We build review electron microscopes and need a wafer transport robot for the loader, in clean air outside the chamber.
It carries one wafer at a time from a cassette to a hand-over station above it, and back.

1. Volume and price: 60 a year, at about USD 4,500 each, built, with under USD 3,000 of tooling.
2. Wafer: 200 mm across, 0.725 mm thick, 53 g, in 25 slots at 6.35 mm. Whatever enters between wafers is at most 2.5 mm thick.
3. Load: up to 100 g with test pieces, which may lower the wafer by 0.5 mm at most.
4. Contact: the wafer's back only, without metal or rubber. Drain static charge, hold with ten times the wafer's weight, and signal the grip.
5. Travel: at least 260 mm vertically, stopping anywhere within ±0.1 mm; at least 230 mm horizontally, straight within 0.5 mm, heading kept, with stops needed only at the two ends.
6. Time: 15 s for a full transfer.
7. Space: at all times 310 mm deep from the mounting face; with the wafer drawn in, 700 mm high and 400 mm wide, free leads apart. Mass: 9 kg at most.
8. Mounting: a flat vertical face. From one M6 bolt, two M5 bolts sit 13 mm lower, 35 and 58 mm to one side; another M6 sits 13 mm lower, 137 mm to the other side. Our upper stay takes two M6 bolts 394 mm above the first, 22 and 78 mm to that other side, 10 mm off the face. The wafer's centre travels 175 mm from the face.
9. Supplies: 24 V DC, air at 0.4 MPa (0.5 at most), vacuum at -70 kPa, 4 mm tubes. Controller, drivers, directional air valves and guards are ours.
10. Power loss: the wafer must not sink.
11. Surroundings: 20 to 25 °C, clean air falling from above. Nothing that slides or rolls may lie directly above the wafer.
12. Service: yearly greasing without dismantling. After an exchange of the piece under the wafer, its centre returns within 0.5 mm.

## Design

**What the slot and the bay leave free**

1. **Load cases.** Everything that rides on the lift is estimated at 3 kg, so the lift bears 30 N. The blade bears 0.1 kg, or 1 N. Between two wafers there is 6.35 - 0.725 = 5.6 mm. A blade 2.4 mm thick leaves 1.6 mm above and below.

2. **Motor under the screw, in line.** Folding the motor up beside the screw would shorten the lift, but needs a belt and two pulleys. In line, the robot is 606 mm high with the lift raised. The bay allows 700, so the simpler layout wins.

**Reaching 25 heights and staying there**

3. **Ball screw 10 x 5 with a five-phase stepper.** An air cylinder cannot stop at 25 slots. A toothed belt on a 20-tooth, 3 mm pulley moves 60 mm a turn, or 0.12 mm per 0.72° step, so rounding to whole steps alone uses up ±0.06 of the ±0.1 mm, before belt stretch. The screw moves 5/500 = 0.01 mm a step, and 1,200 rpm gives 100 mm/s. At 0.4 Nm and 90 % efficiency the thrust is 450 N. That margin over 30 N guards against lost steps, as there is no encoder.

4. **Power-off brake.** A ball screw can run back under load. The 30 N ask only 30 x 5/(2π) = 24 Nmm of the brake.

5. **One channel carries screw and rail.** A size 12 rail sits against a milled edge in one wall. Two blocks stand 36 mm apart. With the moving mass about 120 mm out, the overhang is 3.6 Nm, or 100 N a block. The mounting plate and channel are aluminium; in steel these two would add about 2.9 kg and break the 9 kg limit.

6. **Screw fixed below, free above.** A back-to-back pair of 708 bearings takes the thrust; a 686 slides in the upper block, so the screw can grow with heat. Both end blocks float 0.2 mm on their screws and are tightened with the carriage run up to them, which lines the screw up with the guide.

**Reaching straight out in 310 mm of depth**

7. **A two-link arm that passes over its shoulder.** A slide would put some 270 mm of open rail under the wafer. An arm that only unfolds to one side of its shoulder needs two 115 mm links for 230 mm. With a 25 mm elbow end, its elbow would swing out to 175 + 115 + 25 = 315 mm, past the limit. Turning the shoulder 180° gives four link lengths: 4 x 64 = 256 mm, with the elbow reaching 264 mm.

8. **Air turns the shoulder.** Only two end positions are needed, so a bought double-rack actuator with end stops replaces a second motor and its gearbox. The price decides this. It gives 1.4 Nm at 0.4 MPa. Even with a 1 kg arm concentrated at the wrist, a steady 150°/s asks at most 1 x 0.128² x 2.62²/2 = 0.06 Nm, before friction.

9. **Two toothed belts hold the line and the heading.** The elbow turns 360°, which a bar linkage cannot do without passing dead points. Pulleys of 50 and 25 teeth turn the outer link back twice as far; 25 and 50 keep the blade's heading. Idlers on eccentrics tension both belts from above with the links shut. Slots trim the blade's line by ±3.6° and the elbow post by ±7.2°, so teeth may be cut at any phase.

**Holding a wafer by its back**

10. **Alumina blade, 2 mm plus 0.4 mm pads.** The fork's two prongs are 15 mm wide, so I = 2 x 15 x 2³/12 = 20 mm⁴. Over the 131 mm from clamp to wafer centre, 1 N bends alumina about 0.10 mm and aluminium 0.54 mm. Aluminium fails before the arm's own give is counted, and metal may not touch the wafer. A dissipative grade drains charge.

11. **Three vacuum pads.** Their 9 mm cups hold 3 x 64 mm² x 0.07 MPa = 13 N. A 0.6 mm orifice before the valve makes the vacuum fall away when the pads are open, so one vacuum switch tells grip from no grip.

12. **Two dowels place the blade.** They stand 22 mm apart in a hole and a slot, each with 0.02 mm of play. At the wafer's centre, 150 mm away, this allows about 0.15 mm each way.

**Keeping wear away from the wafer**

13. **Cover, closed links and shield.** The carriage passes under a ribbed cover and rises beside it. Both links are closed boxes. A perforated 272 x 210 mm shield parts the wafer from the actuator and lets the clean air fall through.

14. **Grease from outside.** One nipple in the carriage feeds the ball nut, the other both guide blocks.

**Making 60 a year**

- Channel, carriage, motor housing, end block, bracket and links: milled aluminium. At this volume the tooling limit rules out castings. Bores that must agree are cut in one set-up.
- Inner and outer link, inner lid: aluminium 7075, nickelled so that charge can pass.
- Shoulder housing, shaft, posts, spacers and washers: turned stainless 303; journals and preload spacers are ground.
- Pulleys: turned aluminium with milled teeth. On two of them the lower belt flange is bonded on after the teeth are cut.
- Shield, flag, end plate and outer lid: laser-cut flat sheet.
- Blade: diamond-cut from fired plate, so shrinkage does not touch its holes.
- Bought: motor with brake, screw, guide, couplings, bearings, belts, actuator, sensors, valve, vacuum switch, fittings, tubes and screws.

**Order of assembly**

1. Screw the channel to the mounting plate.
2. Join guide, carriage and ball screw; slide them in and screw the rail against its edge.
3. Fit the thrust pair and grind its cap to suit. Fit both end blocks and line them up with the carriage.
4. Add end plate, top block, coupling, motor, cover, sensors and valve group.
5. Build the bracket and screw it to the carriage.
6. Build the arm from the shoulder outwards, tension the belts and fit the blade.
7. Drop the arm into the bracket's notch; level the blade, set its line and heading, then add the shield.
8. Mount the actuator and clamp its coupling with both at the drawn-in end.
9. Lay tubes and leads; cycle with a dummy wafer.

**Check against the brief**

- Price and tooling: not costed. The air drive and the absence of castings serve them; quotes for 60 a year must settle both before release.
- Thickness between wafers: met, 2.4 mm over the pads against 2.5; the blade's drawing must keep its tolerance within that 0.1.
- Lowering under load: to be tested. The blade's share is about 0.10 mm.
- Contact: met, alumina only. Charge drains through greased bearings: to be tested.
- Grip: met, 13 N against 10 x 0.52 = 5.2 N, with a switch to signal it.
- Vertical travel: met, 300 mm between buffers and 292 mm between limit sensors, against 260. Stopping within ±0.1 mm: to be tested; from 20 to 25 °C the screw grows by only 0.02 mm.
- Horizontal travel: met, 256 mm against 230. Straightness and heading: to be tested.
- Time: not shown yet. Two lift moves of 280 mm, four arm strokes and two short lifts take 5.6 + 4.8 + 0.6 = 11 s, without ramps and waits. These must fit into the other 4 s, and are still to be timed.
- Space: height and width met, depth open. 606 mm high (of 700), 280 deep (of 310) and 311 wide (of 400) over the pieces; tube loops bring the width to about 345. How far the blade's vacuum tube swings out in mid-stroke: to be tested; past 310 it needs a guide or a shorter loop.
- Mass: met by estimate, 7.3 kg of 9.
- Mounting and wafer line: met, at the given positions.
- Supplies: met; motor and air valves are driven by the host.
- Power loss: the brake must hold 24 Nmm; its supplier has yet to state its torque; to be tested.
- Nothing sliding or rolling directly above the wafer: met; the lift's top ends 71 mm from the face, the wafer begins at 75. Particle count: to be tested.
- Greasing: provided for without dismantling. The guide blocks need adapters flush with their mounting face, which the supplier must confirm.
- Blade exchange: 0.3 mm at worst between the two extremes of play. With the hole tolerances of a new blade: to be tested.

**Trade-offs I accept**

- Changing the inner belt means taking off shield, blade and both links.
- Each thrust pair needs its own fitted cap.
- Only air holds the arm on its stops. So the host must stop the lift when an arm switch drops out, which we have to ask of you.
- The wafer passes the end plate with just 4 mm to spare. If its play in the cassette can use that up, the plate must be cut back towards the face.
- The wafer sensor sees a drawn-in wafer at the hand-over height; it does not map the cassette.

design.py (build123d, millimetres) builds the pieces and their assembly, and ends with product, the parts list, where each made piece names the folder of its shop programs. Its other words: bodies: what moves as one, the first standing still; joins: how the copies of a body hold; joints: a tree, each at 0 in the pose drawn; stops: copies that meet at the end of a range; couples: gears, screws, belts and cables; cables: drawn only; order: each copy with the way it comes from, and how far; show: about six seconds of the product at work; stands: false if it is held, hung or bolted down; mounted: what a wall, door or bench holds; part_of: the larger machine; yearly: how many are made in a year; spec: the ratings, loads, sizes and flows of such a product; drives: what moves each axis; tools: tool points with their payload; unit: two parts of one bought reducer or screw; harnesses: wires and cables with their ends, holds and runs, cut to length. Part 1 of 4:

FILE: design.py
"""Wafer loader transport robot: a ball-screw lift that carries an air-driven straight-line arm with a vacuum blade.

It lies on its mounting plate. In the host the lift stands upright, motor down, so that -x is up.
"""

import functools
import math
from typing import NamedTuple

from build123d import *


# ---------------------------------------------------------------- standard parts
PITCH = {2.5: 0.45, 3: 0.5, 4: 0.7, 5: 0.8, 6: 1.0}
CLEARANCE = {2.5: 2.9, 3: 3.4, 4: 4.5, 5: 5.5, 6: 6.6}
COUNTERBORE = {2.5: 5, 3: 6, 4: 8, 5: 9.5, 6: 11}
CAP_HEAD = {2.5: (4.5, 2), 3: (5.5, 2.5), 4: (7, 3), 5: (8.5, 4)}  # ISO 4762: across, key
BUTTON_HEAD = {2.5: (4.7, 1.4, 1.5), 3: (5.7, 1.65, 2), 4: (7.6, 2.2, 2.5)}  # ISO 7380: across, high, key
SUNK_HEAD, SUNK_KEY = 2.24, {2.5: 1.5, 3: 2, 4: 2.5}  # ISO 10642: head in diameters, key
THIN_NUT = {8: (13, 4), 12: (18, 6)}  # ISO 4035: across flats, high
WASHER, WASHER_T = {3: (3.2, 7), 4: (4.3, 9)}, {3: 0.5, 4: 0.8}  # ISO 7089: bore and outside; thick
THRUST_BEARING, TAIL_BEARING = (8, 22, 7), (6, 13, 5)  # 708 and 686: bore, outside, width
SHOULDER_BEARING, JOINT_BEARING, IDLER_BEARING = (12, 24, 6), (8, 16, 5), (8, 24, 8)  # 6901, 688, 628
DOWEL_D, DOWEL_L, DOWEL_PRESS = 3, 8, 0.02  # ISO 2338, pressed into one piece and sliding in the other
LEAD_IN, SHAFT_LEAD, SHEET_CORNER, PLATE_CORNER = 0.3, 0.5, 1, 3
PRELOAD = 0.08  # a spacer between inner rings is ground shorter than the rib between the outer ones: by its pair's axial play, and 0.01 more
NIPPLE_THREAD, NIPPLE_STEM, NIPPLE_HEAD = 4, 4, (5, 2)  # DIN 3405 funnel type, for a pointed nozzle; head: across flats, high
PILOT_L, SLIP = 2, 0.04  # the slip comes off a pilot's diameter
DOWEL_SLOT_L, DOWEL_SLOT_W = 0.6, DOWEL_D + SLIP / 2  # one dowel of each pair stands in a slot
DOWEL_DEPTH = DOWEL_L / 2 + 0.5
PIPE_D, PIPE_PITCH = 9.73, 0.907  # R 1/8
HOSE_D, PORT_DEPTH = 4, 4.5

# ---------------------------------------------------------------- mounting plate
BASE_T = 12
BAR_X, BAR_Y = (-48, 2), (-110, 120)
TAIL_X = -28
LEG_END, LEG_W, LEG_FILLET = -258, 80, 6
HOST_X, HOST_HOLES_Y, HOST_SLOT_Y, HOST_SLOT = -15, (85, 108), -87, (18, 6.6)
HOST_BOLT, HOST_BOLT_SINK = (-28, 50), 6.5
EARTH_SPOT = (-42, 54)
CLIP_SCREW_Y, CLIP_REACH, CLIP_W, CLIP_T = 36.5, 8, 8, 1
SMALL_CLIP_D, SMALL_CLIPS_X = 3.5, (-238, -101)
LARGE_CLIP_D, LARGE_CLIPS_X = 7, (-238, -142)
EDGE_CLIP_SCREWS = [(x, 8.5) for x in LARGE_CLIPS_X]  # in the leg's edge, clear of the sensor rail
HOST_HOLES = [(HOST_X, y) for y in HOST_HOLES_Y]
CLIP_SCREWS = [(x, CLIP_SCREW_Y) for x in SMALL_CLIPS_X]

# ---------------------------------------------------------------- lift; heights count from the ball screw's axis
AXIS_Z = 31
BODY_L, BODY_W, BODY_WALL, BLOCK_CHAMFER = 400, 60, 7, 0.5
BODY_BOTTOM, BODY_FLOOR, BODY_TOP = BASE_T - AXIS_Z, -15, 12
BODY_SCREWS = [(x, y) for x in (-20, -130, -240) for y in (-10, 10)]
END_SCREWS = [(y, z) for y in (-26, 26) for z in (-14, 9)]
BODY_DOWELS = [(x, 0) for x in (-35, -225)]
COVER_Z, COVER_W, COVER_T, COVER_CHAMFER = 23, 58, 2, 0.8
COVER_GROOVES, COVER_GROOVE_PITCH, COVER_GROOVE = 11, 4, (1.5, 0.4)
END_BLOCK_T, END_SCREW_SINK = 10, 3.5
END_PLATE_T, END_PLATE_W, END_PLATE_Z = 3, 76, (-27, 40)
TOP_BLOCK_T, TOP_BLOCK_Z, TOP_SCREW_SINK = 18, (-21, 32), 5
TOP_SCREWS = [(y, z) for y in (-17, 17) for z in (-10, 8)]
STAY_SCREWS = [(-TOP_BLOCK_T / 2, y) for y in (-28, 28)]  # for the host's upper stay
END_BLOCK_X = -BODY_L
END_PLATE_X = END_BLOCK_X - END_BLOCK_T
TOP_BLOCK_X = END_PLATE_X - END_PLATE_T
HOUSING_L, HOUSING_BLOCK, HOUSING_PLATE = 62, 16, 7
HOUSING_BOTTOM = BODY_BOTTOM + 0.5  # 0.3 clear of the mounting plate at the low end of its float
TROUGH_W, TROUGH_TOP, CUTTER_R = 40, -5, 6.5
TROUGH_LAND = 1.5  # between the trough's end and the floor of the motor's pilot
TROUGH_END = HOUSING_L - HOUSING_PLATE - TROUGH_LAND
THRUST_X, THRUST_LIP_D, SCREW_SPACER_L = 3, 18, 3.5
THRUST_END = THRUST_X + 2 * THRUST_BEARING[2]
CAP_SIDE, CAP_CORNER, CAP_T, CAP_PLAY, CAP_SEAT_DEPTH = 29, 8, 5.5, 0.3, 0.5  # the cap lies hard on a spot face in the housing
CAP_X = HOUSING_BLOCK - CAP_SEAT_DEPTH
# the cap's face is ground to suit its pair, 13.5 to 14 wide, until the recess is 0.01 to 0.02 shallower than the outer rings stand proud
CAP_RECESS_D, CAP_RECESS = THRUST_BEARING[1] + 0.1, THRUST_END - CAP_X
CAP_THREAD, CAP_SCREW_SINK = 2.5, 2.7  # at 0.6 Nm the cap is down and nips the rings with 3 to 4 kN, against a peak thrust of 0.93
CAP_SCREWS = [(y, z) for y in (-10, 10) for z in (-10, 10)]
END_COVER_SCREWS, HOUSING_COVER_SCREWS = ([(x, y) for y in (-12, 12)] for x in (-END_BLOCK_T / 2, HOUSING_BLOCK / 2))
COVER_SCREWS = [(END_BLOCK_X + x, y) for x, y in END_COVER_SCREWS] + HOUSING_COVER_SCREWS
BUFFER_Z, BUFFER_D, BUFFER_L, BUFFER_THREAD, BUFFER_STUD = 17, 10, 12, 3, 6
BUFFER_SPOTS = [(y, BUFFER_Z) for y in (-6, 6)]  # a pair gives 2.8 under the peak thrust; metal would meet after 5.3

# 60 mm stepper frame: pilot 36, four M4 on a square of 50, shaft 8
MOTOR_SIDE, MOTOR_CORNER, MOTOR_FLANGE, MOTOR_PILOT, MOTOR_PITCH = 60, 5, 5, 36, 50
MOTOR_SCREWS = [(y * MOTOR_PITCH / 2, z * MOTOR_PITCH / 2) for y in (-1, 1) for z in (-1, 1)]
MOTOR_D, MOTOR_SEAM, MOTOR_L, BRAKE_D, BRAKE_END = 57, 46, 61, 53, 98
STATOR_X, STATOR_SEAM_W = 16, 0.5  # the seam between the front bracket and the stator
MOTOR_SHAFT_D, MOTOR_SHAFT_L = 8, 20
GROMMET_X, GROMMET_Y = 69, 29
HUB_D, HUB_SCREW_R, HUB_SCREW_SEAT = 20, 7.2, 2.5
LIFT_COUPLING_X, LIFT_HUB_L, LIFT_DISC_L = 25, 11, 11

SCREW_D, SCREW_LEAD, SCREW_END_D = 10, 5, 6
TAIL_BEARING_X = END_BLOCK_X - 1
CIRCLIP = (5, 11, 0.7)  # DIN 6799: groove, outside, thick
NUT_D, NUT_L, NUT_FLANGE_D, NUT_FLANGE_T, NUT_FLATS, NUT_PCD = 19, 28, 32, 5, 22, 26
NUT_SCREWS = [(NUT_PCD / 2 * math.cos(math.radians(a)), NUT_PCD / 2 * math.sin(math.radians(a))) for a in (30, 150, 210, 330)]

# size 12 miniature ball guide on the wall that is nearer to the arm
RAIL_Y, RAIL_W, RAIL_H, RAIL_L, RAIL_PITCH, RAIL_HOLES = -25, 12, 8, 395, 25, 16
RAIL_SCREWS = [(-BODY_L / 2 + RAIL_PITCH * (k - (RAIL_HOLES - 1) / 2), 0) for k in range(RAIL_HOLES)]
RAIL_SEAT_Z = (-RAIL_W / 2, RAIL_W / 2 + 0.3)  # the lower flank is the rail's reference edge
RAIL_SCREW_SINK = 2.2  # the screws have play, so that the rail can be pushed against that edge
GUIDE_H, GUIDE_W, GUIDE_L, GUIDE_GAP, GUIDE_THREAD_L = 13, 27, 35, 3, 3.5
GUIDE_HOLES = [(x, z) for x in (-7.5, 7.5) for z in (-10, 10)]
GUIDE_FACE = RAIL_Y + GUIDE_H
GUIDE_STEEL_L, GUIDE_CAP_DROP = 22, 0.5  # the end caps stand back from the steel body
# each block takes grease through its inner end cap, whose adapter rises to the mounting face: the carriage shuts the O-ring's gland
GUIDE_PORT_X, GUIDE_PORT_D, GUIDE_OUTLET_D, GUIDE_ADAPTER_W = 14, 2, 2.4, 10

# ---------------------------------------------------------------- carriage and bracket; x counts from the table's middle
TABLE_X, TABLE_L, TABLE_W, TABLE_T, TABLE_Z = -47, 54, 88, 10, 26
CORE_X, CORE_Y, CORE_Z = (-49, TABLE_L / 2), (-16, 18), (-14, 21)
GUIDES_X, GUIDE_GRIP, GUIDE_SEAT_END = (-38, -2), 2, 20
NUT_BORE_L, SCREW_PASSAGE_D = NUT_L + 1, SCREW_D + 1
# grease runs from a nipple in each wing across the saddle, down the core and along it
NIPPLE_Z, GREASE_D, GREASE_PORT_D, GREASE_PAST = 17.5, 3, 2.8, 2
NUT_FEED, GUIDE_FEED = (-3, NUT_PCD / 2), (sum(GUIDES_X) / 2, (GUIDE_FACE - SCREW_PASSAGE_D / 2) / 2)
NUT_NIPPLE, GUIDE_NIPPLE = ([(x, NIPPLE_Z)] for x, _ in (NUT_FEED, GUIDE_FEED))
GREASE_SPOT, GUIDE_GALLERY = ([(y, 0)] for _, y in (NUT_FEED, GUIDE_FEED))
GUIDE_PORTS = [(GUIDES_X[0] + GUIDE_PORT_X, 0), (GUIDES_X[1] - GUIDE_PORT_X, 0)]
GUIDE_SCREWS = [(gx + x, z) for gx in GUIDES_X for x, z in GUIDE_HOLES]
SADDLE_Z, WING_Y = 14, (29.5, 43)
TABLE_SCREWS, TABLE_SINK = [(x, y) for x in (-15, 15) for y in (-39, 34)], 4.5
TABLE_DOWELS = [(0, y) for y in (-38, 38)]
FLAG_SCREWS = [(x, TABLE_T / 2) for x in (-22, 22)]
LIFT_DOWN = -BUFFER_L - TABLE_X - CORE_X[1]
LIFT_UP = BODY_L - BUFFER_L + TABLE_X + CORE_X[0]

ARM_Y, ARM_Z = -30, 175  # the shoulder's axis
TABLE_DROP = ARM_Z - AXIS_Z - TABLE_Z
UPRIGHT_T, UPRIGHT_W, UPRIGHT_TOP, UPRIGHT_NOTCH = 10, 76, 28, 45
GUSSET_T, GUSSET_H, GUSSET_TOP, GUSSET_TOE = 8, 79, 23, 26
GUSSET_PORTS = [(-3, z) for z in (58, 43, 28)]  # extend, retract, vacuum
GUSSET_FOOT, GUSSET_BACK = [(x, 0) for x in (-9, 18)], [(0, z) for z in (14, 68)]  # its screws
GUSSET_SCREWS = [(x, ARM_Y + y) for x, y in GUSSET_FOOT]
FOOT_SCREWS, FOOT_DOWELS = ([(y, TABLE_T / 2) for y in ys] for ys in ((-30, -14, 2), (-22, -6)))  # in the table's edge
UPRIGHT_DOWELS = [(ARM_Y - y, z - TABLE_DROP) for y, z in FOOT_DOWELS]
UPRIGHT_SCREWS = [(ARM_Y - y, z - TABLE_DROP) for y, z in FOOT_SCREWS] + [(y, TABLE_T + z - TABLE_DROP) for y, z in GUSSET_BACK]
SHIELD_W, SHIELD_H, SHIELD_T, SHIELD_SLOT = 272, 210, 2, 40
VENT_D, VENT_PITCH, VENT_BORDER = 8, 15, 14
SHIELD_SCREWS = [(s, t) for t in (-100, -50) for s in (-30, 30)]
FLAG_T, FLAG_L, FLAG_PAD_T = 3, 53, 4
VANE_X, VANE_Z = (-83, 20), (-21, -6)
FLAG_WINDOW, FLAG_WINDOW_D = [(x, z - TABLE_Z) for x, z in GUIDE_NIPPLE], 7  # for the grease gun's nozzle

# ---------------------------------------------------------------- arm; levels count along -x, which is up in the host
UPRIGHT_LEVEL = TABLE_L / 2 - TABLE_X
FLANGE_T, FLANGE_PILOT = 4, 42
FLANGE_LEVEL = UPRIGHT_LEVEL - FLANGE_T
SHIELD_LEVEL = UPRIGHT_LEVEL + UPRIGHT_T
FLANGE_SCREWS = [(s, t) for s in (-31, 31) for t in (-20, 20)]
JACK_SCREWS, JACK_THREAD, JACK_L = [(s, t) for s in (-32.5, 32.5) for t in (-10, 10)], 5, 6  # they level the blade, against the flange screws at 1 Nm
BOND_SPOT, LUG_T = [(-20, -23)], 0.8  # for the arm's earth lead
SHOULDER_D, SHOULDER_L, SHOULDER_BORE = 38, 33, 21
SHOULDER_TOP = FLANGE_LEVEL + SHOULDER_L
LINK = 64  # between the joints of each link
LINK_FLOOR, LINK_CHAMFER, LID_PLAY = 4, 0.8, 0.15
INNER_LEVEL, INNER_T, INNER_R, INNER_WALL, INNER_RIM = 94, 25, (36, 25), 7.5, 1.5
INNER_ROOF = INNER_LEVEL + INNER_T - LINK_FLOOR
COLLAR_D, COLLAR_L = 46, 7
LID_SCREW_INSET = 4.5
LID_DOWELS = [(LID_SCREW_INSET - INNER_R[0], 0), (LINK + INNER_R[1] - LID_SCREW_INSET, 0)]
OUTER_LEVEL, OUTER_T, OUTER_R, OUTER_POCKET_R, OUTER_RIM, OUTER_LID_T = 121, 18, (17, 31), (14.8, 27.5), 1, 2
OUTER_LID_SCREWS, LID_BOSS_D, LID_BOSS_FILLET = [(36, 12), (40, -18)], 6.5, 3.5  # on an island inside the belt, and on the wall

# 3GT belts, 264 long and 6 wide, on pulleys of 50 and 25 teeth whose grooves are cut without backlash
BELT_PITCH, BELT_W, BELT_BACK, BELT_CORD = 3, 6, 1.2, 0.38
LARGE_TEETH, SMALL_TEETH, GROOVE_R, GROOVE_DEPTH, TOOTH_TIP_R = 50, 25, 0.85, 1.15, 0.3
TEETH_W, RIM_T, RIM_HIGH = 7, 1, 1.5
BELT_TEETH, SMALL_PHASE = 88, 7.8  # the small pulleys stand turned by this, into mesh with the straight span
LINE_TRIM, HEADING_TRIM = 180 / LARGE_TEETH, 180 / SMALL_TEETH  # slots turn each fixed pulley half a tooth each way, so teeth may be cut at any phase
INNER_TEETH_LEVEL, OUTER_TEETH_LEVEL = 103.5, 127
INNER_BELT_LEVEL, OUTER_BELT_LEVEL = (level + (TEETH_W - BELT_W) / 2 for level in (INNER_TEETH_LEVEL, OUTER_TEETH_LEVEL))
BELT_FLANGE_T, BELT_FLANGE_PLAY, SLEEVE_SPIGOT, WRIST_SPIGOT = 1.5, 0.2, 18, 30  # rings under the two pulleys that have no lower rim
# each idler is a bearing as large as the small pulley, on an eccentric that takes belts of 262 to 265.4
IDLER_SPOT, IDLER_THROW, IDLER_SET = (38, 6), 1, 186  # its screw, from the large pulley; the angle at which it stands
INNER_IDLER_LEVEL, OUTER_IDLER_LEVEL = (level - (IDLER_BEARING[2] - BELT_W) / 2 for level in (INNER_BELT_LEVEL, OUTER_BELT_LEVEL))
IDLER_NECK_D, IDLER_PILOT_L, IDLER_HEAD_D, IDLER_HEAD_H, IDLER_SINK, IDLER_WINDOW = 11.5, 1.2, 14, 4.5, 2, 14.5
IDLER_TOP, IDLER_PIVOT = IDLER_BEARING[2] + IDLER_HEAD_H, [(-IDLER_THROW, 0)]
SPANNER_HOLES, SPANNER_HOLE = [(-IDLER_THROW, y) for y in (-5, 5)], (2, 2.5)
RING_STEP = 0.5  # keeps what clamps an inner ring off the bearing's shield
SHOULDER_PULLEY_LEVEL = SHOULDER_TOP - PILOT_L
SHOULDER_RIM_T = INNER_TEETH_LEVEL - SHOULDER_PULLEY_LEVEL
SHOULDER_PULLEY_PCD, SHAFT_FLANGE_D, SHAFT_FLANGE_T, SHAFT_PCD, SHAFT_PILOT = 31, 32, 4, 24, 10
SHAFT_END_D, SHAFT_END_LEVEL, SHAFT_THREAD_LEVEL, SHAFT_NECK_D, SHAFT_WASHER_T = 10, 52, 62, 15, 1
POST_FLANGE_D, POST_FLANGE_T, POST_PCD, POST_NECK_D = 24, 3, 17, 10.4
# a screw at 2 Nm and a thick washer clamp all that is on a post, which ends just short of the washer
POST_THREAD, POST_THREAD_L, POST_SHORT, JOINT_WASHER_D, JOINT_WASHER_T = 4, 8, 0.3, 12, 3
SLEEVE_L, SLEEVE_D, SLEEVE_PCD, JOINT_LIP_D = 20, 27, 21.5, 14
SLEEVE_LEVEL = INNER_TEETH_LEVEL - BELT_FLANGE_T
SLEEVE_TOP = SLEEVE_LEVEL + SLEEVE_L
SLEEVE_SINK = SLEEVE_TOP - OUTER_LEVEL
SHAFT_PITCH = 1  # the locknut's fine thread
ELBOW_WASHER_LEVEL, ELBOW_FLAT, ELBOW_WASHER_ROOM = 132, 3.3, 16
ELBOW_FOOT = INNER_LEVEL + LINK_FLOOR
ELBOW_FLAT_Z = SLEEVE_TOP - 0.5 - ELBOW_FOOT
WRIST_POST_LEVEL, WRIST_BEARING_LEVEL, WRIST_RIB = 123.5, OUTER_TEETH_LEVEL, 1
WRIST_WASHER_LEVEL = WRIST_BEARING_LEVEL + 2 * JOINT_BEARING[2] + WRIST_RIB
WRIST_HUB_D, WRIST_PCD, WRIST_WASHER_ROOM = 28, 22, 13
WRIST_RECESS_D, WRIST_SPIGOT_BORE = POST_FLANGE_D + 0.5, POST_FLANGE_D + 2

# blade for 200 mm wafers: 2.4 over the pads, for cassette slots at 6.35; in alumina it sags 0.08 under a wafer
BLADE_LEVEL, BLADE_T, BLADE_W, BLADE_HEEL, BLADE_TIP = 139.5, 2, 32, 33, 174
FORK_X, FORK_R, BLADE_CHAMFER = 150, (27, 42), 0.2
PRONG_Y, PRONG_W = sum(FORK_R) / 2, FORK_R[1] - FORK_R[0]
PADS = [(100, 0), (BLADE_TIP - PRONG_W / 2, PRONG_Y), (BLADE_TIP - PRONG_W / 2, -PRONG_Y)]
PAD_D, PAD_CUP_D, PAD_H = 12, 9, 0.4
CHANNEL_W, CHANNEL_DEPTH, STRIP_W, STRIP_T = 3, 1.2, 7, 0.5
STRIP_REBATE = 0.6  # with its epoxy the strip stays under the face that lies on the wrist
BLADE_PORT_X, CLAMP_T, CLAMP_NOSE, ELBOW_OUTLET, ELBOW_TURN = 13, 3, 19, (7, 4.5), -50
BLADE_PORT = [(BLADE_PORT_X, 0)]
BLADE_DOWELS, BLADE_DOWEL_L, BLADE_DOWEL_PROUD, BLADE_SLOT_L = [(0, y * WRIST_PCD / 2) for y in (-1, 1)], 6, 1.8, 0.4
BLADE_DOWEL_HOLE = DOWEL_D + SLIP / 2
SEAL_GROOVE, SEAL_DEPTH = (4.8, 8), 0.75  # for an O-ring 5 x 1
PICK = 2.1  # from midway between two wafers: 1.6 up to the wafer, 0.1 for the arm's sag, and 0.4 to the middle of a slot 1.5 wide
WAFER_X = FORK_X  # so the outer link stays 19 clear of the wafers in the cassette, and outside its mouth

# ---------------------------------------------------------------- rotary actuator: 20 mm bore, 180 degrees, shaft 10
SWING = 180
STANDOFF_D, STANDOFF_L, STANDOFF_FLATS = 11, 54, (10, 15)
STANDOFFS = [(-26, 0), (26, 0)]
ACTUATOR_LEVEL = FLANGE_LEVEL - STANDOFF_L
ACTUATOR_L, ACTUATOR_H, ACTUATOR_T, ACTUATOR_CAP, ACTUATOR_SINK = 104, 62, 30, 16, 6
ACTUATOR_BOSS, ACTUATOR_SHAFT_L = (26, 3), 28
ACTUATOR_PORTS = [(16.5, -12), (-16.5, -12)]
ACTUATOR_PLUG, ACTUATOR_PLUG_SPOT = (6, 3), [(44, -25)]  # shuts the cross passage between its two bores
CAP_BALL = (3, 3)  # balls shut the drillings in the caps: across, deep
THROTTLE_OUTLET = (23, 9.5)
SWITCH_SIZE, SWITCH_OFFSET, SWITCH_SCREW, SWITCH_TAB_T = (29, 8, 6), (-6.5, -8.5), -16.5, 2
ARM_COUPLING_LEVEL, ARM_HUB_L, ARM_RING_D, ARM_RING_L = 48, 7, 25, 12

# ---------------------------------------------------------------- sensors and valve
SLOT_Y = -TABLE_W / 2 - FLAG_PAD_T - FLAG_T / 2  # the flag's plane, in which all three slots lie
SLOT_TOP, SLOT_W, SLOT_DEPTH, SENSOR_FORK = 43.5, 5, 9, (7, 13.4)
SENSOR_Z, SENSOR_BASE, SENSOR_HOLES = 28, (16, 26, 4), [(3, -9.5), (3, 9.5)]
SENSOR_SOCKET = (13, 12, 5.5)
SENSORS_X = (-320, -18.5)  # home; lower limit
# the sensors slide along a C rail, which sets their switching points
TRACK_Z, TRACK_L, TRACK_H, TRACK_T = -10, 396, 10, 5.5
TRACK_WALL, TRACK_LIP, TRACK_MOUTH, TRACK_PITCH, TRACK_HOLES = 1, 1, 5, 100, 4
TRACK_SCREWS = [(TRACK_PITCH * (k - (TRACK_HOLES - 1) / 2), 0) for k in range(TRACK_HOLES)]
WALL_SCREWS = [(x - BODY_L / 2, TRACK_Z) for x, _ in TRACK_SCREWS]
SLIDE_NUT = (18, 3, 7.4)
SENSOR_WALL = -BODY_W / 2 - TRACK_T - SLOT_Y
SENSOR_BRACKET_W, SENSOR_LEG, SENSOR_SHELF = 18, 12, 28
SENSOR_LEG_T, SENSOR_SHELF_T = 2, 4
SLIDE_NUT_SCREWS, SLIDE_NUT_Z = [(-4, 0), (4, 0)], AXIS_Z + TRACK_Z - SENSOR_Z
SENSOR_BRACKET_SCREWS = [(x, SLIDE_NUT_Z) for x, _ in SLIDE_NUT_SCREWS]
LIMIT_FOOT, LIMIT_SCREWS = (14, 4, 22), [(-11.5, 7), (-11.5, -1)]
# a wedge aims the wafer sensor at the middle of the drawn-in wafer: at the hand-over height it meets the rim squarely, 35 away
WAFER_SENSOR, WAFER_SENSOR_FOOT, WAFER_SENSOR_LEAN, LENS_PITCH = (16, 8, 12), 7.5, 23.5, 6
WEDGE_T, WEDGE_BOTTOM = 9, -1
WAFER_SENSOR_SCREWS, WEDGE_SCREWS = ([(x, z) for x in (-4, 4)] for z in (6, 3))
WEDGE_THREADS = [(x - TOP_BLOCK_T / 2, z) for x, z in WEDGE_SCREWS]
SHELF_X, SHELF_END, SHELF_Z = (4, 30), -108, (-25, -17)
SHELF_LEG_T, SHELF_LEG_TOP, SHELF_SCREW_SINK = 5, 9, 4
SHELF_T = SHELF_Z[1] - SHELF_Z[0]
SHELF_SCREWS = [(11, z) for z in (-7, 2)]
MANIFOLD_X, MANIFOLD_Y, MANIFOLD = 17, -89, (12, 38, 96)
MANIFOLD_SCREWS, MANIFOLD_CLIP = [(0, -12), (0, 12)], [(-14, 25)]
SHELF_HOLES = [(MANIFOLD_X + x, MANIFOLD_Y + y) for x, y in MANIFOLD_SCREWS]
AIR_Z, VALVE_SPOT, VALVE_PORTS, VALVE_SCREW_Z = (84, 73), (-10, 56), 4, 12
GRIP_Z, SUPPLY_Z = VALVE_SPOT[1] + VALVE_PORTS, VALVE_SPOT[1] - VALVE_PORTS
VACUUM_SWITCH_Y = 9
COIL_SPOTS, HOST_SPOTS = ([(0, z) for z in (*AIR_Z, vacuum)] for vacuum in (GRIP_Z, SUPPLY_Z))
MANIFOLD_SEATS, PORT_SEAT = [(VALVE_SPOT[0], GRIP_Z), (VALVE_SPOT[0], SUPPLY_Z), (VACUUM_SWITCH_Y, GRIP_Z)], (5.2, SEAL_DEPTH)  # for O-rings 3 x 1
# an orifice before the valve: the switch, set to -40 kPa, reads -5 with the pads open and -69 with a wafer
ORIFICE_SPOT, ORIFICE_D, ORIFICE_SINK = MANIFOLD_SEATS[1:2], 0.6, 2.5
VALVE_SCREWS = [(0, -VALVE_SCREW_Z), (0, VALVE_SCREW_Z)]
UNIT_SCREWS = [(y, VALVE_SPOT[1] + z) for y in (VALVE_SPOT[0], VACUUM_SWITCH_Y) for _, z in VALVE_SCREWS]
VALVE_BODY, SOLENOID, VACUUM_SWITCH = (23, 18, 31), (30, 18, 17), (23, 15, 31)
PLUG, MOTOR_PLUG, PLUG_NECK = (17, 14, 9), (26, 20, 12), 10
PLUG_SPOTS = [(-81, 120, 90), (153, -103, -88), (168, -106, -45), (138, -107, -105), (92, -54, 105), (76, -55, 135), (115, -126, -50)]  # where each lies, and the way it points
MOTOR_PLUG_SPOT = (181, 29, -110)
TIE_D, THIN_TIE_D = 3, 1.6
ANCHOR_W, ANCHOR_FOOT, ANCHOR_H, ANCHOR_REACH, ANCHOR_WINDOW = 8, 3, 6, 8, (5, 3)  # screw-on anchors for ties
HOUSING_ANCHOR, MANIFOLD_ANCHOR = [(41, -8)], [(10, 91)]

# ---------------------------------------------------------------- frames of the modules
AXIS = Pos(0, 0, AXIS_Z)
SLIDE = AXIS * Pos(TABLE_X, 0, 0)
TABLE = SLIDE * Pos(0, 0, TABLE_Z)
GUSSET = TABLE * Pos(0, ARM_Y, TABLE_T)
TOP = AXIS * Pos(TOP_BLOCK_X, 0, 0)
MOTOR = AXIS * Pos(HOUSING_L, 0, 0)
TRACK = AXIS * Pos(-BODY_L / 2, -BODY_W / 2, TRACK_Z)
FLAG_SEAT = TABLE * Pos(0, -TABLE_W / 2, 0)
SHOULDER = Location(Plane((0, ARM_Y, ARM_Z), x_dir=(0, -1, 0), z_dir=(-1, 0, 0)))
ELBOW = SHOULDER * Pos(LINK, 0, 0)
ELBOW_POST = ELBOW * Rot(0, 0, 180)
WRIST = ELBOW * Pos(LINK, 0, 0) * Rot(0, 0, 180)
BLADE = WRIST * Pos(0, 0, BLADE_LEVEL)
ACTUATOR = SHOULDER * Pos(0, 0, ACTUATOR_LEVEL)
SWITCHES = [ACTUATOR * Pos(0, ACTUATOR_H / 2, -ACTUATOR_T / 2) * Rot(-90, 0, 0) * Rot(0, 0, a) for a in (0, 180)]
THROTTLES = [ACTUATOR * Location(Plane((-ACTUATOR_L / 2 - ACTUATOR_CAP, *p), x_dir=(0, 0, -1), z_dir=(-1, 0, 0))) for p in ACTUATOR_PORTS]
SENSORS = [Pos(x, SLOT_Y, SENSOR_Z) for x in SENSORS_X]
BLOCK = AXIS * Pos(MANIFOLD_X, MANIFOLD_Y, SHELF_Z[1])
VALVE = BLOCK * Pos(MANIFOLD[0] / 2, *VALVE_SPOT)
GAUGE = BLOCK * Pos(MANIFOLD[0] / 2, VACUUM_SWITCH_Y, VALVE_SPOT[1])
IDLERS = [SHOULDER * Pos(*IDLER_SPOT, INNER_IDLER_LEVEL), WRIST * Pos(*IDLER_SPOT, OUTER_IDLER_LEVEL)]
WEDGE = TOP * Pos(-TOP_BLOCK_T / 2, END_PLATE_W / 2, 0)
WEDGE_SLANT = Pos(0, WEDGE_T, WAFER_SENSOR_FOOT) * Rot(WAFER_SENSOR_LEAN, 0, 0)
WAFER_SEAT = WEDGE * WEDGE_SLANT

# ================================================================ features
UP, DOWN = (Align.CENTER, Align.CENTER, Align.MIN), (Align.CENTER, Align.CENTER, Align.MAX)
CUT = Mode.SUBTRACT
CENTRE = [(0, 0)]


def on_x(x, spots=CENTRE, way=1):
    """Places at (y, z) on a face square to x; their z points out of that face."""
    return [Location(Plane((x, y, z), x_dir=(0, 1, 0), z_dir=(way, 0, 0))) for y, z in spots]


def on_y(y, spots=CENTRE, way=1):
    return [Location(Plane((x, y, z), x_dir=(1, 0, 0), z_dir=(0, way, 0))) for x, z in spots]


def on_z(z, spots=CENTRE, way=1):
    return [Location(Plane((x, y, z), x_dir=(1, 0, 0), z_dir=(0, 0, way))) for x, y in spots]


def polar(r, degrees, x=0):
    return x + r * math.cos(math.radians(degrees)), r * math.sin(math.radians(degrees))


def bolt_circle(pcd, count, start=45, x=0):
    return [polar(pcd / 2, start + 360 * k / count, x) for k in range(count)]


def about(width):
    return -width / 2, width / 2


def block(xs, ys, zs, mode=Mode.ADD):
    with Locations(Pos(sum(xs) / 2, sum(ys) / 2, sum(zs) / 2)):
        Box(*(abs(b - a) for a, b in (xs, ys, zs)), mode=mode)


def bosses(places, d, height):
    with Locations(*places):
        Cylinder(d / 2, height, align=UP)


def holes(places, d, depth):
    with Locations(*places):
        Cylinder(d / 2, depth, align=DOWN, mode=CUT)


def drilled(places, d, depth):
    """Blind holes that end in the point of a 118 degree drill."""
    holes(places, d, depth)
    with Locations(*(p * Pos(0, 0, -depth) for p in places)):
        Cone(0, d / 2, d / 2 / math.tan(math.radians(59)), align=DOWN, mode=CUT)


def tapped(places, m, depth):
    """Blind threads, drilled three pitches deeper."""
    drilled(places, m - PITCH[m], depth + 3 * PITCH[m])
    holes(places, m, depth)


def lead_ins(places, d):
    with Locations(*places):
        Cone(d / 2, d / 2 + LEAD_IN, LEAD_IN, align=DOWN, mode=CUT)


def seats(places, d, depth):
    """H7 bores for bearings and pilots."""
    holes(places, d, depth)
    lead_ins(places, d)


def dowel_holes(places, press=0):
    """Blind reamed holes for half a dowel each."""
    drilled(places, DOWEL_D - 0.2, DOWEL_DEPTH + 1)
    seats(places, DOWEL_D - press, DOWEL_DEPTH)


def dowel_slot(places, depth, angle=0):
    """It points at the other dowel of its pair: its flanks set the piece's angle, and the dowels' distance may scatter."""
    with BuildSketch(*places) as slot:
        SlotCenterToCenter(DOWEL_SLOT_L, DOWEL_SLOT_W, rotation=angle)
    extrude(slot.sketch, -depth, mode=CUT)
    with BuildSketch(*places) as mouth:
        SlotCenterToCenter(DOWEL_SLOT_L, DOWEL_SLOT_W + 2 * LEAD_IN, rotation=angle)
    extrude(mouth.sketch, -LEAD_IN, taper=45, mode=CUT)


def trim_slots(spots, m, trim, thick, x=0):
    """Slots through a plate, in which its screws turn about (x, 0) by trim degrees each way."""
    with BuildSketch() as slots:
        for u, v in spots:
            with Locations((u, v)):
                SlotCenterToCenter(2 * math.hypot(u - x, v) * math.radians(trim), CLEARANCE[m], rotation=math.degrees(math.atan2(v, u - x)) + 90)
    extrude(slots.sketch, thick, mode=CUT)


def counterbored(places, m, sink, depth):
    holes(places, CLEARANCE[m], depth)
    holes(places, COUNTERBORE[m], sink)


def countersunk(places, m, depth):
    holes(places, CLEARANCE[m], depth)
    with Locations(*places):
        Cone(m / 2, SUNK_HEAD * m / 2, (SUNK_HEAD - 1) * m / 2, align=DOWN, mode=CUT)


def turned(start, steps, lead=0.3):
    """A round body along z from start, through steps (diameter, up to z), with a lead-in at both ends."""
    points, z = [], start
    for d, end in steps:
        points += [(d / 2, z), (d / 2, end)]
        z = end
    first, last = points[0][0], points[-1][0]
    if lead:
        points = [(first - lead, start), (first, start + lead), *points[1:-1], (last, z - lead), (last - lead, z)]
    with BuildSketch(Plane.XZ) as section:
        Polygon((0, start), *points, (0, z), align=None)
    revolve(section.sketch, Axis.Z)


def hexagon(flats, z, height, mode=Mode.ADD):
    with BuildSketch(Plane.XY.offset(z)) as section:
        RegularPolygon(flats / 2, 6, major_radius=False)
    extrude(section.sketch, height, mode=mode)


def link_outline(radii, z, inset=0):
    """Two circles, a link's length apart, and the tangents between them."""
    near, far = (r - inset for r in radii)
    lean = math.degrees(math.acos((near - far) / LINK))
    with BuildSketch(Plane.XY.offset(z)) as outline:
        with BuildLine():
            ThreePointArc(polar(near, lean), (-near, 0), polar(near, -lean))
            Line(polar(near, -lean), polar(far, -lean, LINK))
            ThreePointArc(polar(far, -lean, LINK), (LINK + far, 0), polar(far, lean, LINK))
            Line(polar(far, lean, LINK), polar(near, lean))
        make_face()
    return outline.sketch


def tip_radius(teeth):
    return teeth * BELT_PITCH / (2 * math.pi) - BELT_CORD


def rim_diameter(teeth):
    return round(2 * (tip_radius(teeth) + RIM_HIGH))


def tooth_angle(teeth):
    """Where a pulley's first tooth stands."""
    return 180 / teeth + SMALL_PHASE * (teeth == SMALL_TEETH)


def toothed_outline(teeth, z):
    with BuildSketch(Plane.XY.offset(z)) as outline:
        Circle(tip_radius(teeth))
        with PolarLocations(tip_radius(teeth) - GROOVE_DEPTH + GROOVE_R, teeth, tooth_angle(teeth) - 180 / teeth):
            Circle(GROOVE_R, mode=CUT)
        fillet(outline.vertices(), TOOTH_TIP_R)
    return outline.sketch


def fork_outline(width, stem_width, heel):
    """A stem along x from heel that branches into a half ring and two round-ended prongs."""
    with BuildSketch() as outline:
        with Locations((FORK_X, 0)):
            Circle(PRONG_Y + width / 2)
            Circle(PRONG_Y - width / 2, mode=CUT)
            Rectangle(2 * FORK_R[1], 3 * FORK_R[1], align=(Align.MIN, Align.CENTER), mode=CUT)
        with Locations((FORK_X, PRONG_Y), (FORK_X, -PRONG_Y)):
            Rectangle(PADS[1][0] - FORK_X, width, align=(Align.MIN, Align.CENTER))
        with Locations(*PADS[1:]):
            Circle(width / 2)
        with Locations((heel, 0)):
            Rectangle(FORK_X - PRONG_Y - heel, stem_width, align=(Align.MIN, Align.CENTER))
        corners = outline.vertices().filter_by(lambda v: abs(abs(v.Y) - stem_width / 2) < 0.01).group_by(Axis.X)
        fillet(corners[-1], stem_width)
        fillet(outline.vertices().group_by(Axis.X)[0], min(0.49 * stem_width, PLATE_CORNER))
    return outline.sketch


def inner_lid_screws():
    near, far = (r - LID_SCREW_INSET for r in INNER_R)
    lean = math.degrees(math.acos((near - far) / LINK))
    return [spot for side in (1, -1) for spot in (polar(near, 105 * side), polar(0.4 * near + 0.6 * far, lean * side, 0.6 * LINK), polar(far, 35 * side, LINK))]


# ================================================================ lift: made pieces
def make_base_plate():
    """A T whose bar bolts to the host and whose leg carries the lift."""
    with BuildPart() as part:
        with BuildSketch() as outline:
            inside = [(BAR_X[0], LEG_W / 2), (TAIL_X, -LEG_W / 2)]
            Polygon((BAR_X[1], BAR_Y[1]), (BAR_X[0], BAR_Y[1]), inside[0], (LEG_END, LEG_W / 2), (LEG_END, -LEG_W / 2),
                    inside[1], (TAIL_X, BAR_Y[0]), (BAR_X[1], BAR_Y[0]), align=None)
            fillet([outline.vertices().sort_by_distance((*p, 0))[0] for p in inside], LEG_FILLET)
        extrude(amount=BASE_T)
        with BuildSketch():
            with Locations((HOST_X, HOST_SLOT_Y)):
                SlotOverall(*HOST_SLOT)
        extrude(amount=BASE_T, mode=CUT)
        holes(on_z(BASE_T, HOST_HOLES), CLEARANCE[5], BASE_T)
        counterbored(on_z(BASE_T, [HOST_BOLT]), 6, HOST_BOLT_SINK, BASE_T)
        holes(on_z(BASE_T, BODY_SCREWS + [EARTH_SPOT]), 4, 9)
        holes(on_z(BASE_T, BODY_SCREWS + [EARTH_SPOT]), 4 - PITCH[4], BASE_T)
        tapped(on_z(BASE_T, CLIP_SCREWS) + on_y(-LEG_W / 2, EDGE_CLIP_SCREWS, -1), 3, 7)
        dowel_holes(on_z(BASE_T, BODY_DOWELS), DOWEL_PRESS)
    return part.part


def make_axis_body():
    """The lift's channel: the ball screw runs in it, and one wall carries the guide rail."""
    inside = BODY_W / 2 - BODY_WALL
    with BuildPart() as part:
        with BuildSketch(Plane.YZ) as section:
            with Locations((0, BODY_BOTTOM)):
                Rectangle(BODY_W, BODY_TOP - BODY_BOTTOM, align=(Align.CENTER, Align.MIN))
            chamfer(section.vertices(), BLOCK_CHAMFER)
            with Locations((0, BODY_FLOOR)):
                Rectangle(2 * inside, BODY_TOP - BODY_FLOOR, align=(Align.CENTER, Align.MIN), mode=CUT)
        extrude(amount=-BODY_L)
        block((-BODY_L, 0), (RAIL_Y, -inside), RAIL_SEAT_Z, CUT)
        counterbored(on_y(-BODY_W / 2, RAIL_SCREWS, -1), 4, RAIL_SCREW_SINK, BODY_WALL)
        countersunk(on_z(BODY_FLOOR, BODY_SCREWS), 4, BODY_FLOOR - BODY_BOTTOM)
        tapped(on_x(0, END_SCREWS) + on_x(-BODY_L, END_SCREWS, -1), 3, 10.5)
        holes(on_z(BODY_FLOOR, BODY_DOWELS[:1]), DOWEL_D, BODY_FLOOR - BODY_BOTTOM)
        dowel_slot(on_z(BODY_BOTTOM, BODY_DOWELS[1:], -1), BODY_FLOOR - BODY_BOTTOM)
        holes(on_y(-BODY_W / 2, WALL_SCREWS, -1), 2.5, BODY_WALL)
    return part.part


def make_axis_cover():
    """Keeps the screw's grease and wear away from the wafer."""
    with BuildPart() as part:
        with BuildSketch(Plane.YZ.offset(END_PLATE_X)) as section:
            Rectangle(COVER_W, COVER_T, align=(Align.CENTER, Align.MIN))
            chamfer(section.vertices().group_by(Axis.Y)[-1], COVER_CHAMFER)
            with Locations((0, COVER_T)):
                with GridLocations(COVER_GROOVE_PITCH, 0, COVER_GROOVES, 1):
                    Rectangle(*COVER_GROOVE, align=(Align.CENTER, Align.MAX), mode=CUT)
        extrude(amount=HOUSING_BLOCK - END_PLATE_X)
        holes(on_z(COVER_T, COVER_SCREWS), CLEARANCE[3], COVER_T)
    return part.part


def trough_outline():
    with BuildSketch(Plane.XY.offset(BODY_FLOOR)) as outline:
        with Locations(((HOUSING_BLOCK + TROUGH_END) / 2, 0)):
            RectangleRounded(TROUGH_END - HOUSING_BLOCK, TROUGH_W, CUTTER_R)
    return outline.sketch


def cap_seat_outline():
    with BuildSketch(Plane.YZ.offset(CAP_X)) as outline:
        RectangleRounded(CAP_SIDE + 2 * CAP_PLAY, CAP_SIDE + 2 * CAP_PLAY, CAP_CORNER + CAP_PLAY)
    return outline.sketch


def make_motor_housing():
    """The thrust bearings' block and the motor's plate, joined by a trough under the coupling.

    Like the end block it floats 0.2 each way on its screws, which are tightened with the carriage run up to it: so the screw lines up with the guide.
    """
    plate = HOUSING_L - HOUSING_PLATE
    with BuildPart() as part:
        block((0, HOUSING_BLOCK), about(BODY_W), (HOUSING_BOTTOM, COVER_Z))
        block((HOUSING_BLOCK, plate), about(BODY_W), (HOUSING_BOTTOM, TROUGH_TOP))
        with BuildSketch(Plane.YZ.offset(plate)):
            RectangleRounded(MOTOR_SIDE, MOTOR_SIDE, MOTOR_CORNER)
        extrude(amount=HOUSING_PLATE)
        extrude(trough_outline(), TROUGH_TOP - BODY_FLOOR, mode=CUT)
        seats(on_x(HOUSING_L), MOTOR_PILOT, HOUSING_PLATE)
        holes(on_x(HOUSING_L, MOTOR_SCREWS), 4, HOUSING_PLATE)
        extrude(cap_seat_outline(), plate - CAP_X, mode=CUT)
        seats(on_x(CAP_X), THRUST_BEARING[1], CAP_X - THRUST_X)
        holes(on_x(HOUSING_BLOCK), THRUST_LIP_D, HOUSING_BLOCK)
        counterbored(on_x(0, CAP_SCREWS, -1), CAP_THREAD, CAP_SCREW_SINK, HOUSING_BLOCK)
        counterbored(on_x(HOUSING_L, END_SCREWS), 3, HOUSING_L - HOUSING_BLOCK, HOUSING_L)
        tapped(on_x(0, BUFFER_SPOTS, -1), BUFFER_THREAD, BUFFER_STUD + 1)
        tapped(on_z(COVER_Z, HOUSING_COVER_SCREWS), 3, 7)
        tapped(on_y(-BODY_W / 2, SHELF_SCREWS, -1), 4, 9)
        tapped(on_y(-BODY_W / 2, HOUSING_ANCHOR, -1), 3, 6)
    return part.part


def make_bearing_cap():
    """Its recess centres on the thrust pair, and clamps the outer rings against the housing's lip."""
    with BuildPart() as part:
        with BuildSketch():
            RectangleRounded(CAP_SIDE, CAP_SIDE, CAP_CORNER)
        extrude(amount=CAP_T)
        seats(on_z(0, way=-1), CAP_RECESS_D, CAP_RECESS)
        holes(on_z(CAP_T), THRUST_LIP_D, CAP_T)
        holes(on_z(CAP_T, CAP_SCREWS), CAP_THREAD, CAP_T)
    return part.part


def make_end_block():
    """The tail bearing floats in its bore, so the screw can grow with heat."""
    with BuildPart() as part:
        block((-END_BLOCK_T, 0), about(BODY_W), (BODY_BOTTOM, COVER_Z))
        seats(on_x(0), TAIL_BEARING[1], END_BLOCK_T)
        counterbored(on_x(-END_BLOCK_T, END_SCREWS, -1), 3, END_SCREW_SINK, END_BLOCK_T)
        holes(on_x(0, TOP_SCREWS), 4, END_BLOCK_T)
        holes(on_x(0, BUFFER_SPOTS), BUFFER_THREAD, END_BLOCK_T)
        tapped(on_z(COVER_Z, END_COVER_SCREWS), 3, 7)
    return part.part


def make_end_plate():
    with BuildPart() as part:
        block((-END_PLATE_T, 0), about(END_PLATE_W), END_PLATE_Z)
        fillet(part.edges().filter_by(Axis.X), SHEET_CORNER)
        holes(on_x(0, TOP_SCREWS), CLEARANCE[4], END_PLATE_T)
    return part.part


def make_top_block():
    with BuildPart() as part:
        block((-TOP_BLOCK_T, 0), about(END_PLATE_W), TOP_BLOCK_Z)
        chamfer(part.edges().group_by(Axis.X)[0], BLOCK_CHAMFER)
        counterbored(on_x(-TOP_BLOCK_T, TOP_SCREWS, -1), 4, TOP_SCREW_SINK, TOP_BLOCK_T)
        tapped(on_z(TOP_BLOCK_Z[0], STAY_SCREWS, -1), 6, 10)
        tapped(on_y(-END_PLATE_W / 2, LIMIT_SCREWS, -1) + on_y(END_PLATE_W / 2, WEDGE_THREADS), 3, 7)
    return part.part


def make_sensor_wedge():
    wide, _, high = WAFER_SENSOR
    _, y, z = (WEDGE_SLANT * Pos(0, 0, high)).position
    with BuildPart() as part:
        with BuildSketch(Plane.YZ):
            Polygon((0, WEDGE_BOTTOM), (WEDGE_T, WEDGE_BOTTOM), (WEDGE_T, WAFER_SENSOR_FOOT), (y, z), (0, z), align=None)
        extrude(amount=wide / 2, both=True)
        holes(on_y(WEDGE_T, WEDGE_SCREWS), CLEARANCE[3], WEDGE_T)
        holes([WEDGE_SLANT * p for p in on_y(0, WAFER_SENSOR_SCREWS)], 3, WEDGE_T)
    return part.part


NIPPLE_SEATS = on_y(WING_Y[1], NUT_NIPPLE) + on_y(-WING_Y[1], GUIDE_NIPPLE, -1)
GREASE_PLUGS = on_z(CORE_Z[0], [NUT_FEED, GUIDE_FEED], -1) + on_x(CORE_X[0], GUIDE_GALLERY, -1)

def make_carriage():
    """Joins the ball nut and both guide blocks to the table."""
    wide = CORE_Y[1] - GUIDE_FACE
    with BuildPart() as part:
        block(CORE_X, CORE_Y, CORE_Z)
        # the saddle passes under the cover, and its wings rise beside it
        block(about(TABLE_L), about(2 * WING_Y[1]), (SADDLE_Z, CORE_Z[1]))
        fillet([part.edges().filter_by(Axis.Z).sort_by_distance((-TABLE_L / 2, y, CORE_Z[1]))[0] for y in CORE_Y], CUTTER_R)
        for side in (1, -1):
            block(about(TABLE_L), [side * y for y in WING_Y], (CORE_Z[1], TABLE_Z))
        with BuildSketch(Plane.XY.offset(CORE_Z[0])):  # the guide blocks' seat, with a shoulder for their reference edges
            with Locations((GUIDE_SEAT_END, GUIDE_FACE)):
                RectangleRounded(2 * TABLE_L, GUIDE_W, CUTTER_R, align=Align.MAX)
        extrude(amount=GUIDE_W / 2 - CORE_Z[0], mode=CUT)
        seats(on_x(CORE_X[1]), NUT_D, NUT_BORE_L)
        holes(on_x(CORE_X[1]), SCREW_PASSAGE_D, CORE_X[1] - CORE_X[0])
        tapped(on_x(CORE_X[1], NUT_SCREWS), 3, 6)
        # one nipple feeds the port in the nut's flange, the other both guide blocks
        core = NIPPLE_THREAD - PITCH[NIPPLE_THREAD]
        tapped(NIPPLE_SEATS + GREASE_PLUGS, NIPPLE_THREAD, NIPPLE_STEM + 1.5)
        for seat, (_, y) in zip(NIPPLE_SEATS, (NUT_FEED, GUIDE_FEED)):
            drilled([seat], core, WING_Y[1] - abs(y) + GREASE_PAST)
        holes(GREASE_PLUGS[:2], GREASE_D, NIPPLE_Z - CORE_Z[0])
        holes(on_x(CORE_X[1], GREASE_SPOT), GREASE_PORT_D, CORE_X[1] - NUT_FEED[0])
        drilled(GREASE_PLUGS[2:], core, GUIDE_PORTS[1][0] - CORE_X[0] + GREASE_PAST)
        holes(on_y(GUIDE_FACE, GUIDE_PORTS, -1), GUIDE_OUTLET_D, GUIDE_FEED[1] - GUIDE_FACE)
        counterbored(on_y(CORE_Y[1], GUIDE_SCREWS), 3, wide - GUIDE_GRIP, wide)
        holes(on_z(TABLE_Z, TABLE_SCREWS), 4, TABLE_Z - SADDLE_Z)
        dowel_holes(on_z(TABLE_Z, TABLE_DOWELS), DOWEL_PRESS)
    return part.part


def spacer(bore, outside, length):
    with BuildPart() as part:
        Cylinder(outside / 2, length, align=UP)
        holes(on_z(length), bore + 0.1, length)
    return part.part


def make_screw_spacer():
    return spacer(THRUST_BEARING[0], 12, SCREW_SPACER_L)


def make_sensor_bracket():
    with BuildPart() as part:
        block(about(SENSOR_BRACKET_W), (SENSOR_WALL - SENSOR_SHELF, SENSOR_WALL), (-SENSOR_SHELF_T, 0))
        block(about(SENSOR_BRACKET_W), (SENSOR_WALL - SENSOR_LEG_T, SENSOR_WALL), (-SENSOR_LEG, 0))
        holes(on_z(0, SENSOR_HOLES), 3, SENSOR_SHELF_T)
        holes(on_y(SENSOR_WALL, SENSOR_BRACKET_SCREWS), CLEARANCE[3], SENSOR_LEG_T)
    return part.part


def make_sensor_rail():
    with BuildPart() as part:
        with BuildSketch(Plane.YZ):
            Rectangle(TRACK_T, TRACK_H, align=(Align.MAX, Align.CENTER))
            with Locations((-TRACK_WALL, 0)):
                Rectangle(TRACK_T - TRACK_WALL - TRACK_LIP, TRACK_H - 2 * TRACK_WALL, align=(Align.MAX, Align.CENTER), mode=CUT)
                Rectangle(TRACK_T, TRACK_MOUTH, align=(Align.MAX, Align.CENTER), mode=CUT)
        extrude(amount=TRACK_L / 2, both=True)
        holes(on_y(0, TRACK_SCREWS), CLEARANCE[2.5], TRACK_WALL)
    return part.part


def make_slide_nut():
    """Two screws draw it against the rail's lips."""
    with BuildPart() as part:
        Box(*SLIDE_NUT, align=(Align.CENTER, Align.MIN, Align.CENTER))
        fillet(part.edges().filter_by(Axis.Y), SHEET_CORNER)
        holes(on_y(0, SLIDE_NUT_SCREWS, -1), 3, SLIDE_NUT[1])
    return part.part


# ================================================================ bracket: made pieces
def make_table():
    with BuildPart() as part:
        Box(TABLE_L, TABLE_W, TABLE_T, align=UP)
        counterbored(on_z(TABLE_T, TABLE_SCREWS), 4, TABLE_SINK, TABLE_T)
        counterbored(on_z(0, GUSSET_SCREWS, -1), 4, TABLE_SINK, TABLE_T)
        tapped(on_x(-TABLE_L / 2, FOOT_SCREWS, -1), 4, 8)
        dowel_holes(on_x(-TABLE_L / 2, FOOT_DOWELS, -1), DOWEL_PRESS)
        dowel_holes(on_z(0, TABLE_DOWELS[:1], -1))
        dowel_slot(on_z(0, TABLE_DOWELS[1:], -1), DOWEL_DEPTH, 90)
        tapped(on_y(TABLE_W / 2, FLAG_SCREWS) + on_y(-TABLE_W / 2, FLAG_SCREWS, -1), 3, 7)
    return part.part


def make_gusset():
    """Stiffens the upright, and is the bulkhead between the coiled hose and the arm's hoses."""
    back, front = about(TABLE_L)
    with BuildPart() as part:
        with BuildSketch(Plane.XZ):
            Polygon((back, 0), (front, 0), (front, GUSSET_TOE), (back + GUSSET_TOP, GUSSET_H), (back, GUSSET_H), align=None)
        extrude(amount=GUSSET_T / 2, both=True)
        holes(on_y(GUSSET_T / 2, GUSSET_PORTS), 5, GUSSET_T)  # M5 air ports, a fitting on each side
        tapped(on_z(0, GUSSET_FOOT, -1) + on_x(back, GUSSET_BACK, -1), 4, 8)
    return part.part


def make_upright():
    """The finished arm drops into its notch."""
    seat, notch = FLANGE_PILOT / 2, UPRIGHT_NOTCH / 2
    with BuildPart() as part:
        block(about(UPRIGHT_W), (-TABLE_DROP, UPRIGHT_TOP), (0, UPRIGHT_T))
        with BuildSketch():
            Circle(seat)
            Polygon((seat, 0), (notch, 8), (notch, UPRIGHT_TOP), (-notch, UPRIGHT_TOP), (-notch, 8), (-seat, 0), align=None)
        extrude(amount=UPRIGHT_T, mode=CUT)
        holes(on_z(UPRIGHT_T, FLANGE_SCREWS), 4, UPRIGHT_T)
        holes(on_z(UPRIGHT_T, SHIELD_SCREWS), 3, UPRIGHT_T)
        counterbored(on_z(UPRIGHT_T, UPRIGHT_SCREWS), 4, TABLE_SINK, UPRIGHT_T)
        dowel_holes(on_z(0, UPRIGHT_DOWELS[:1], -1))
        dowel_slot(on_z(0, UPRIGHT_DOWELS[1:], -1), DOWEL_DEPTH)
    return part.part


def vents():
    """Staggered holes that let the clean air fall through the shield; it is blind over the upright."""
    rise = VENT_PITCH * math.sin(math.radians(60))
    grid = [((i + j % 2 / 2) * VENT_PITCH, j * rise) for j in range(-10, 11) for i in range(-10, 11)]
    return [(x, y) for x, y in grid if abs(x) <= SHIELD_W / 2 - VENT_BORDER and abs(y) <= SHIELD_H / 2 - VENT_BORDER
            and (abs(x) > UPRIGHT_W / 2 + VENT_D / 2 or y > UPRIGHT_TOP + VENT_D / 2)]
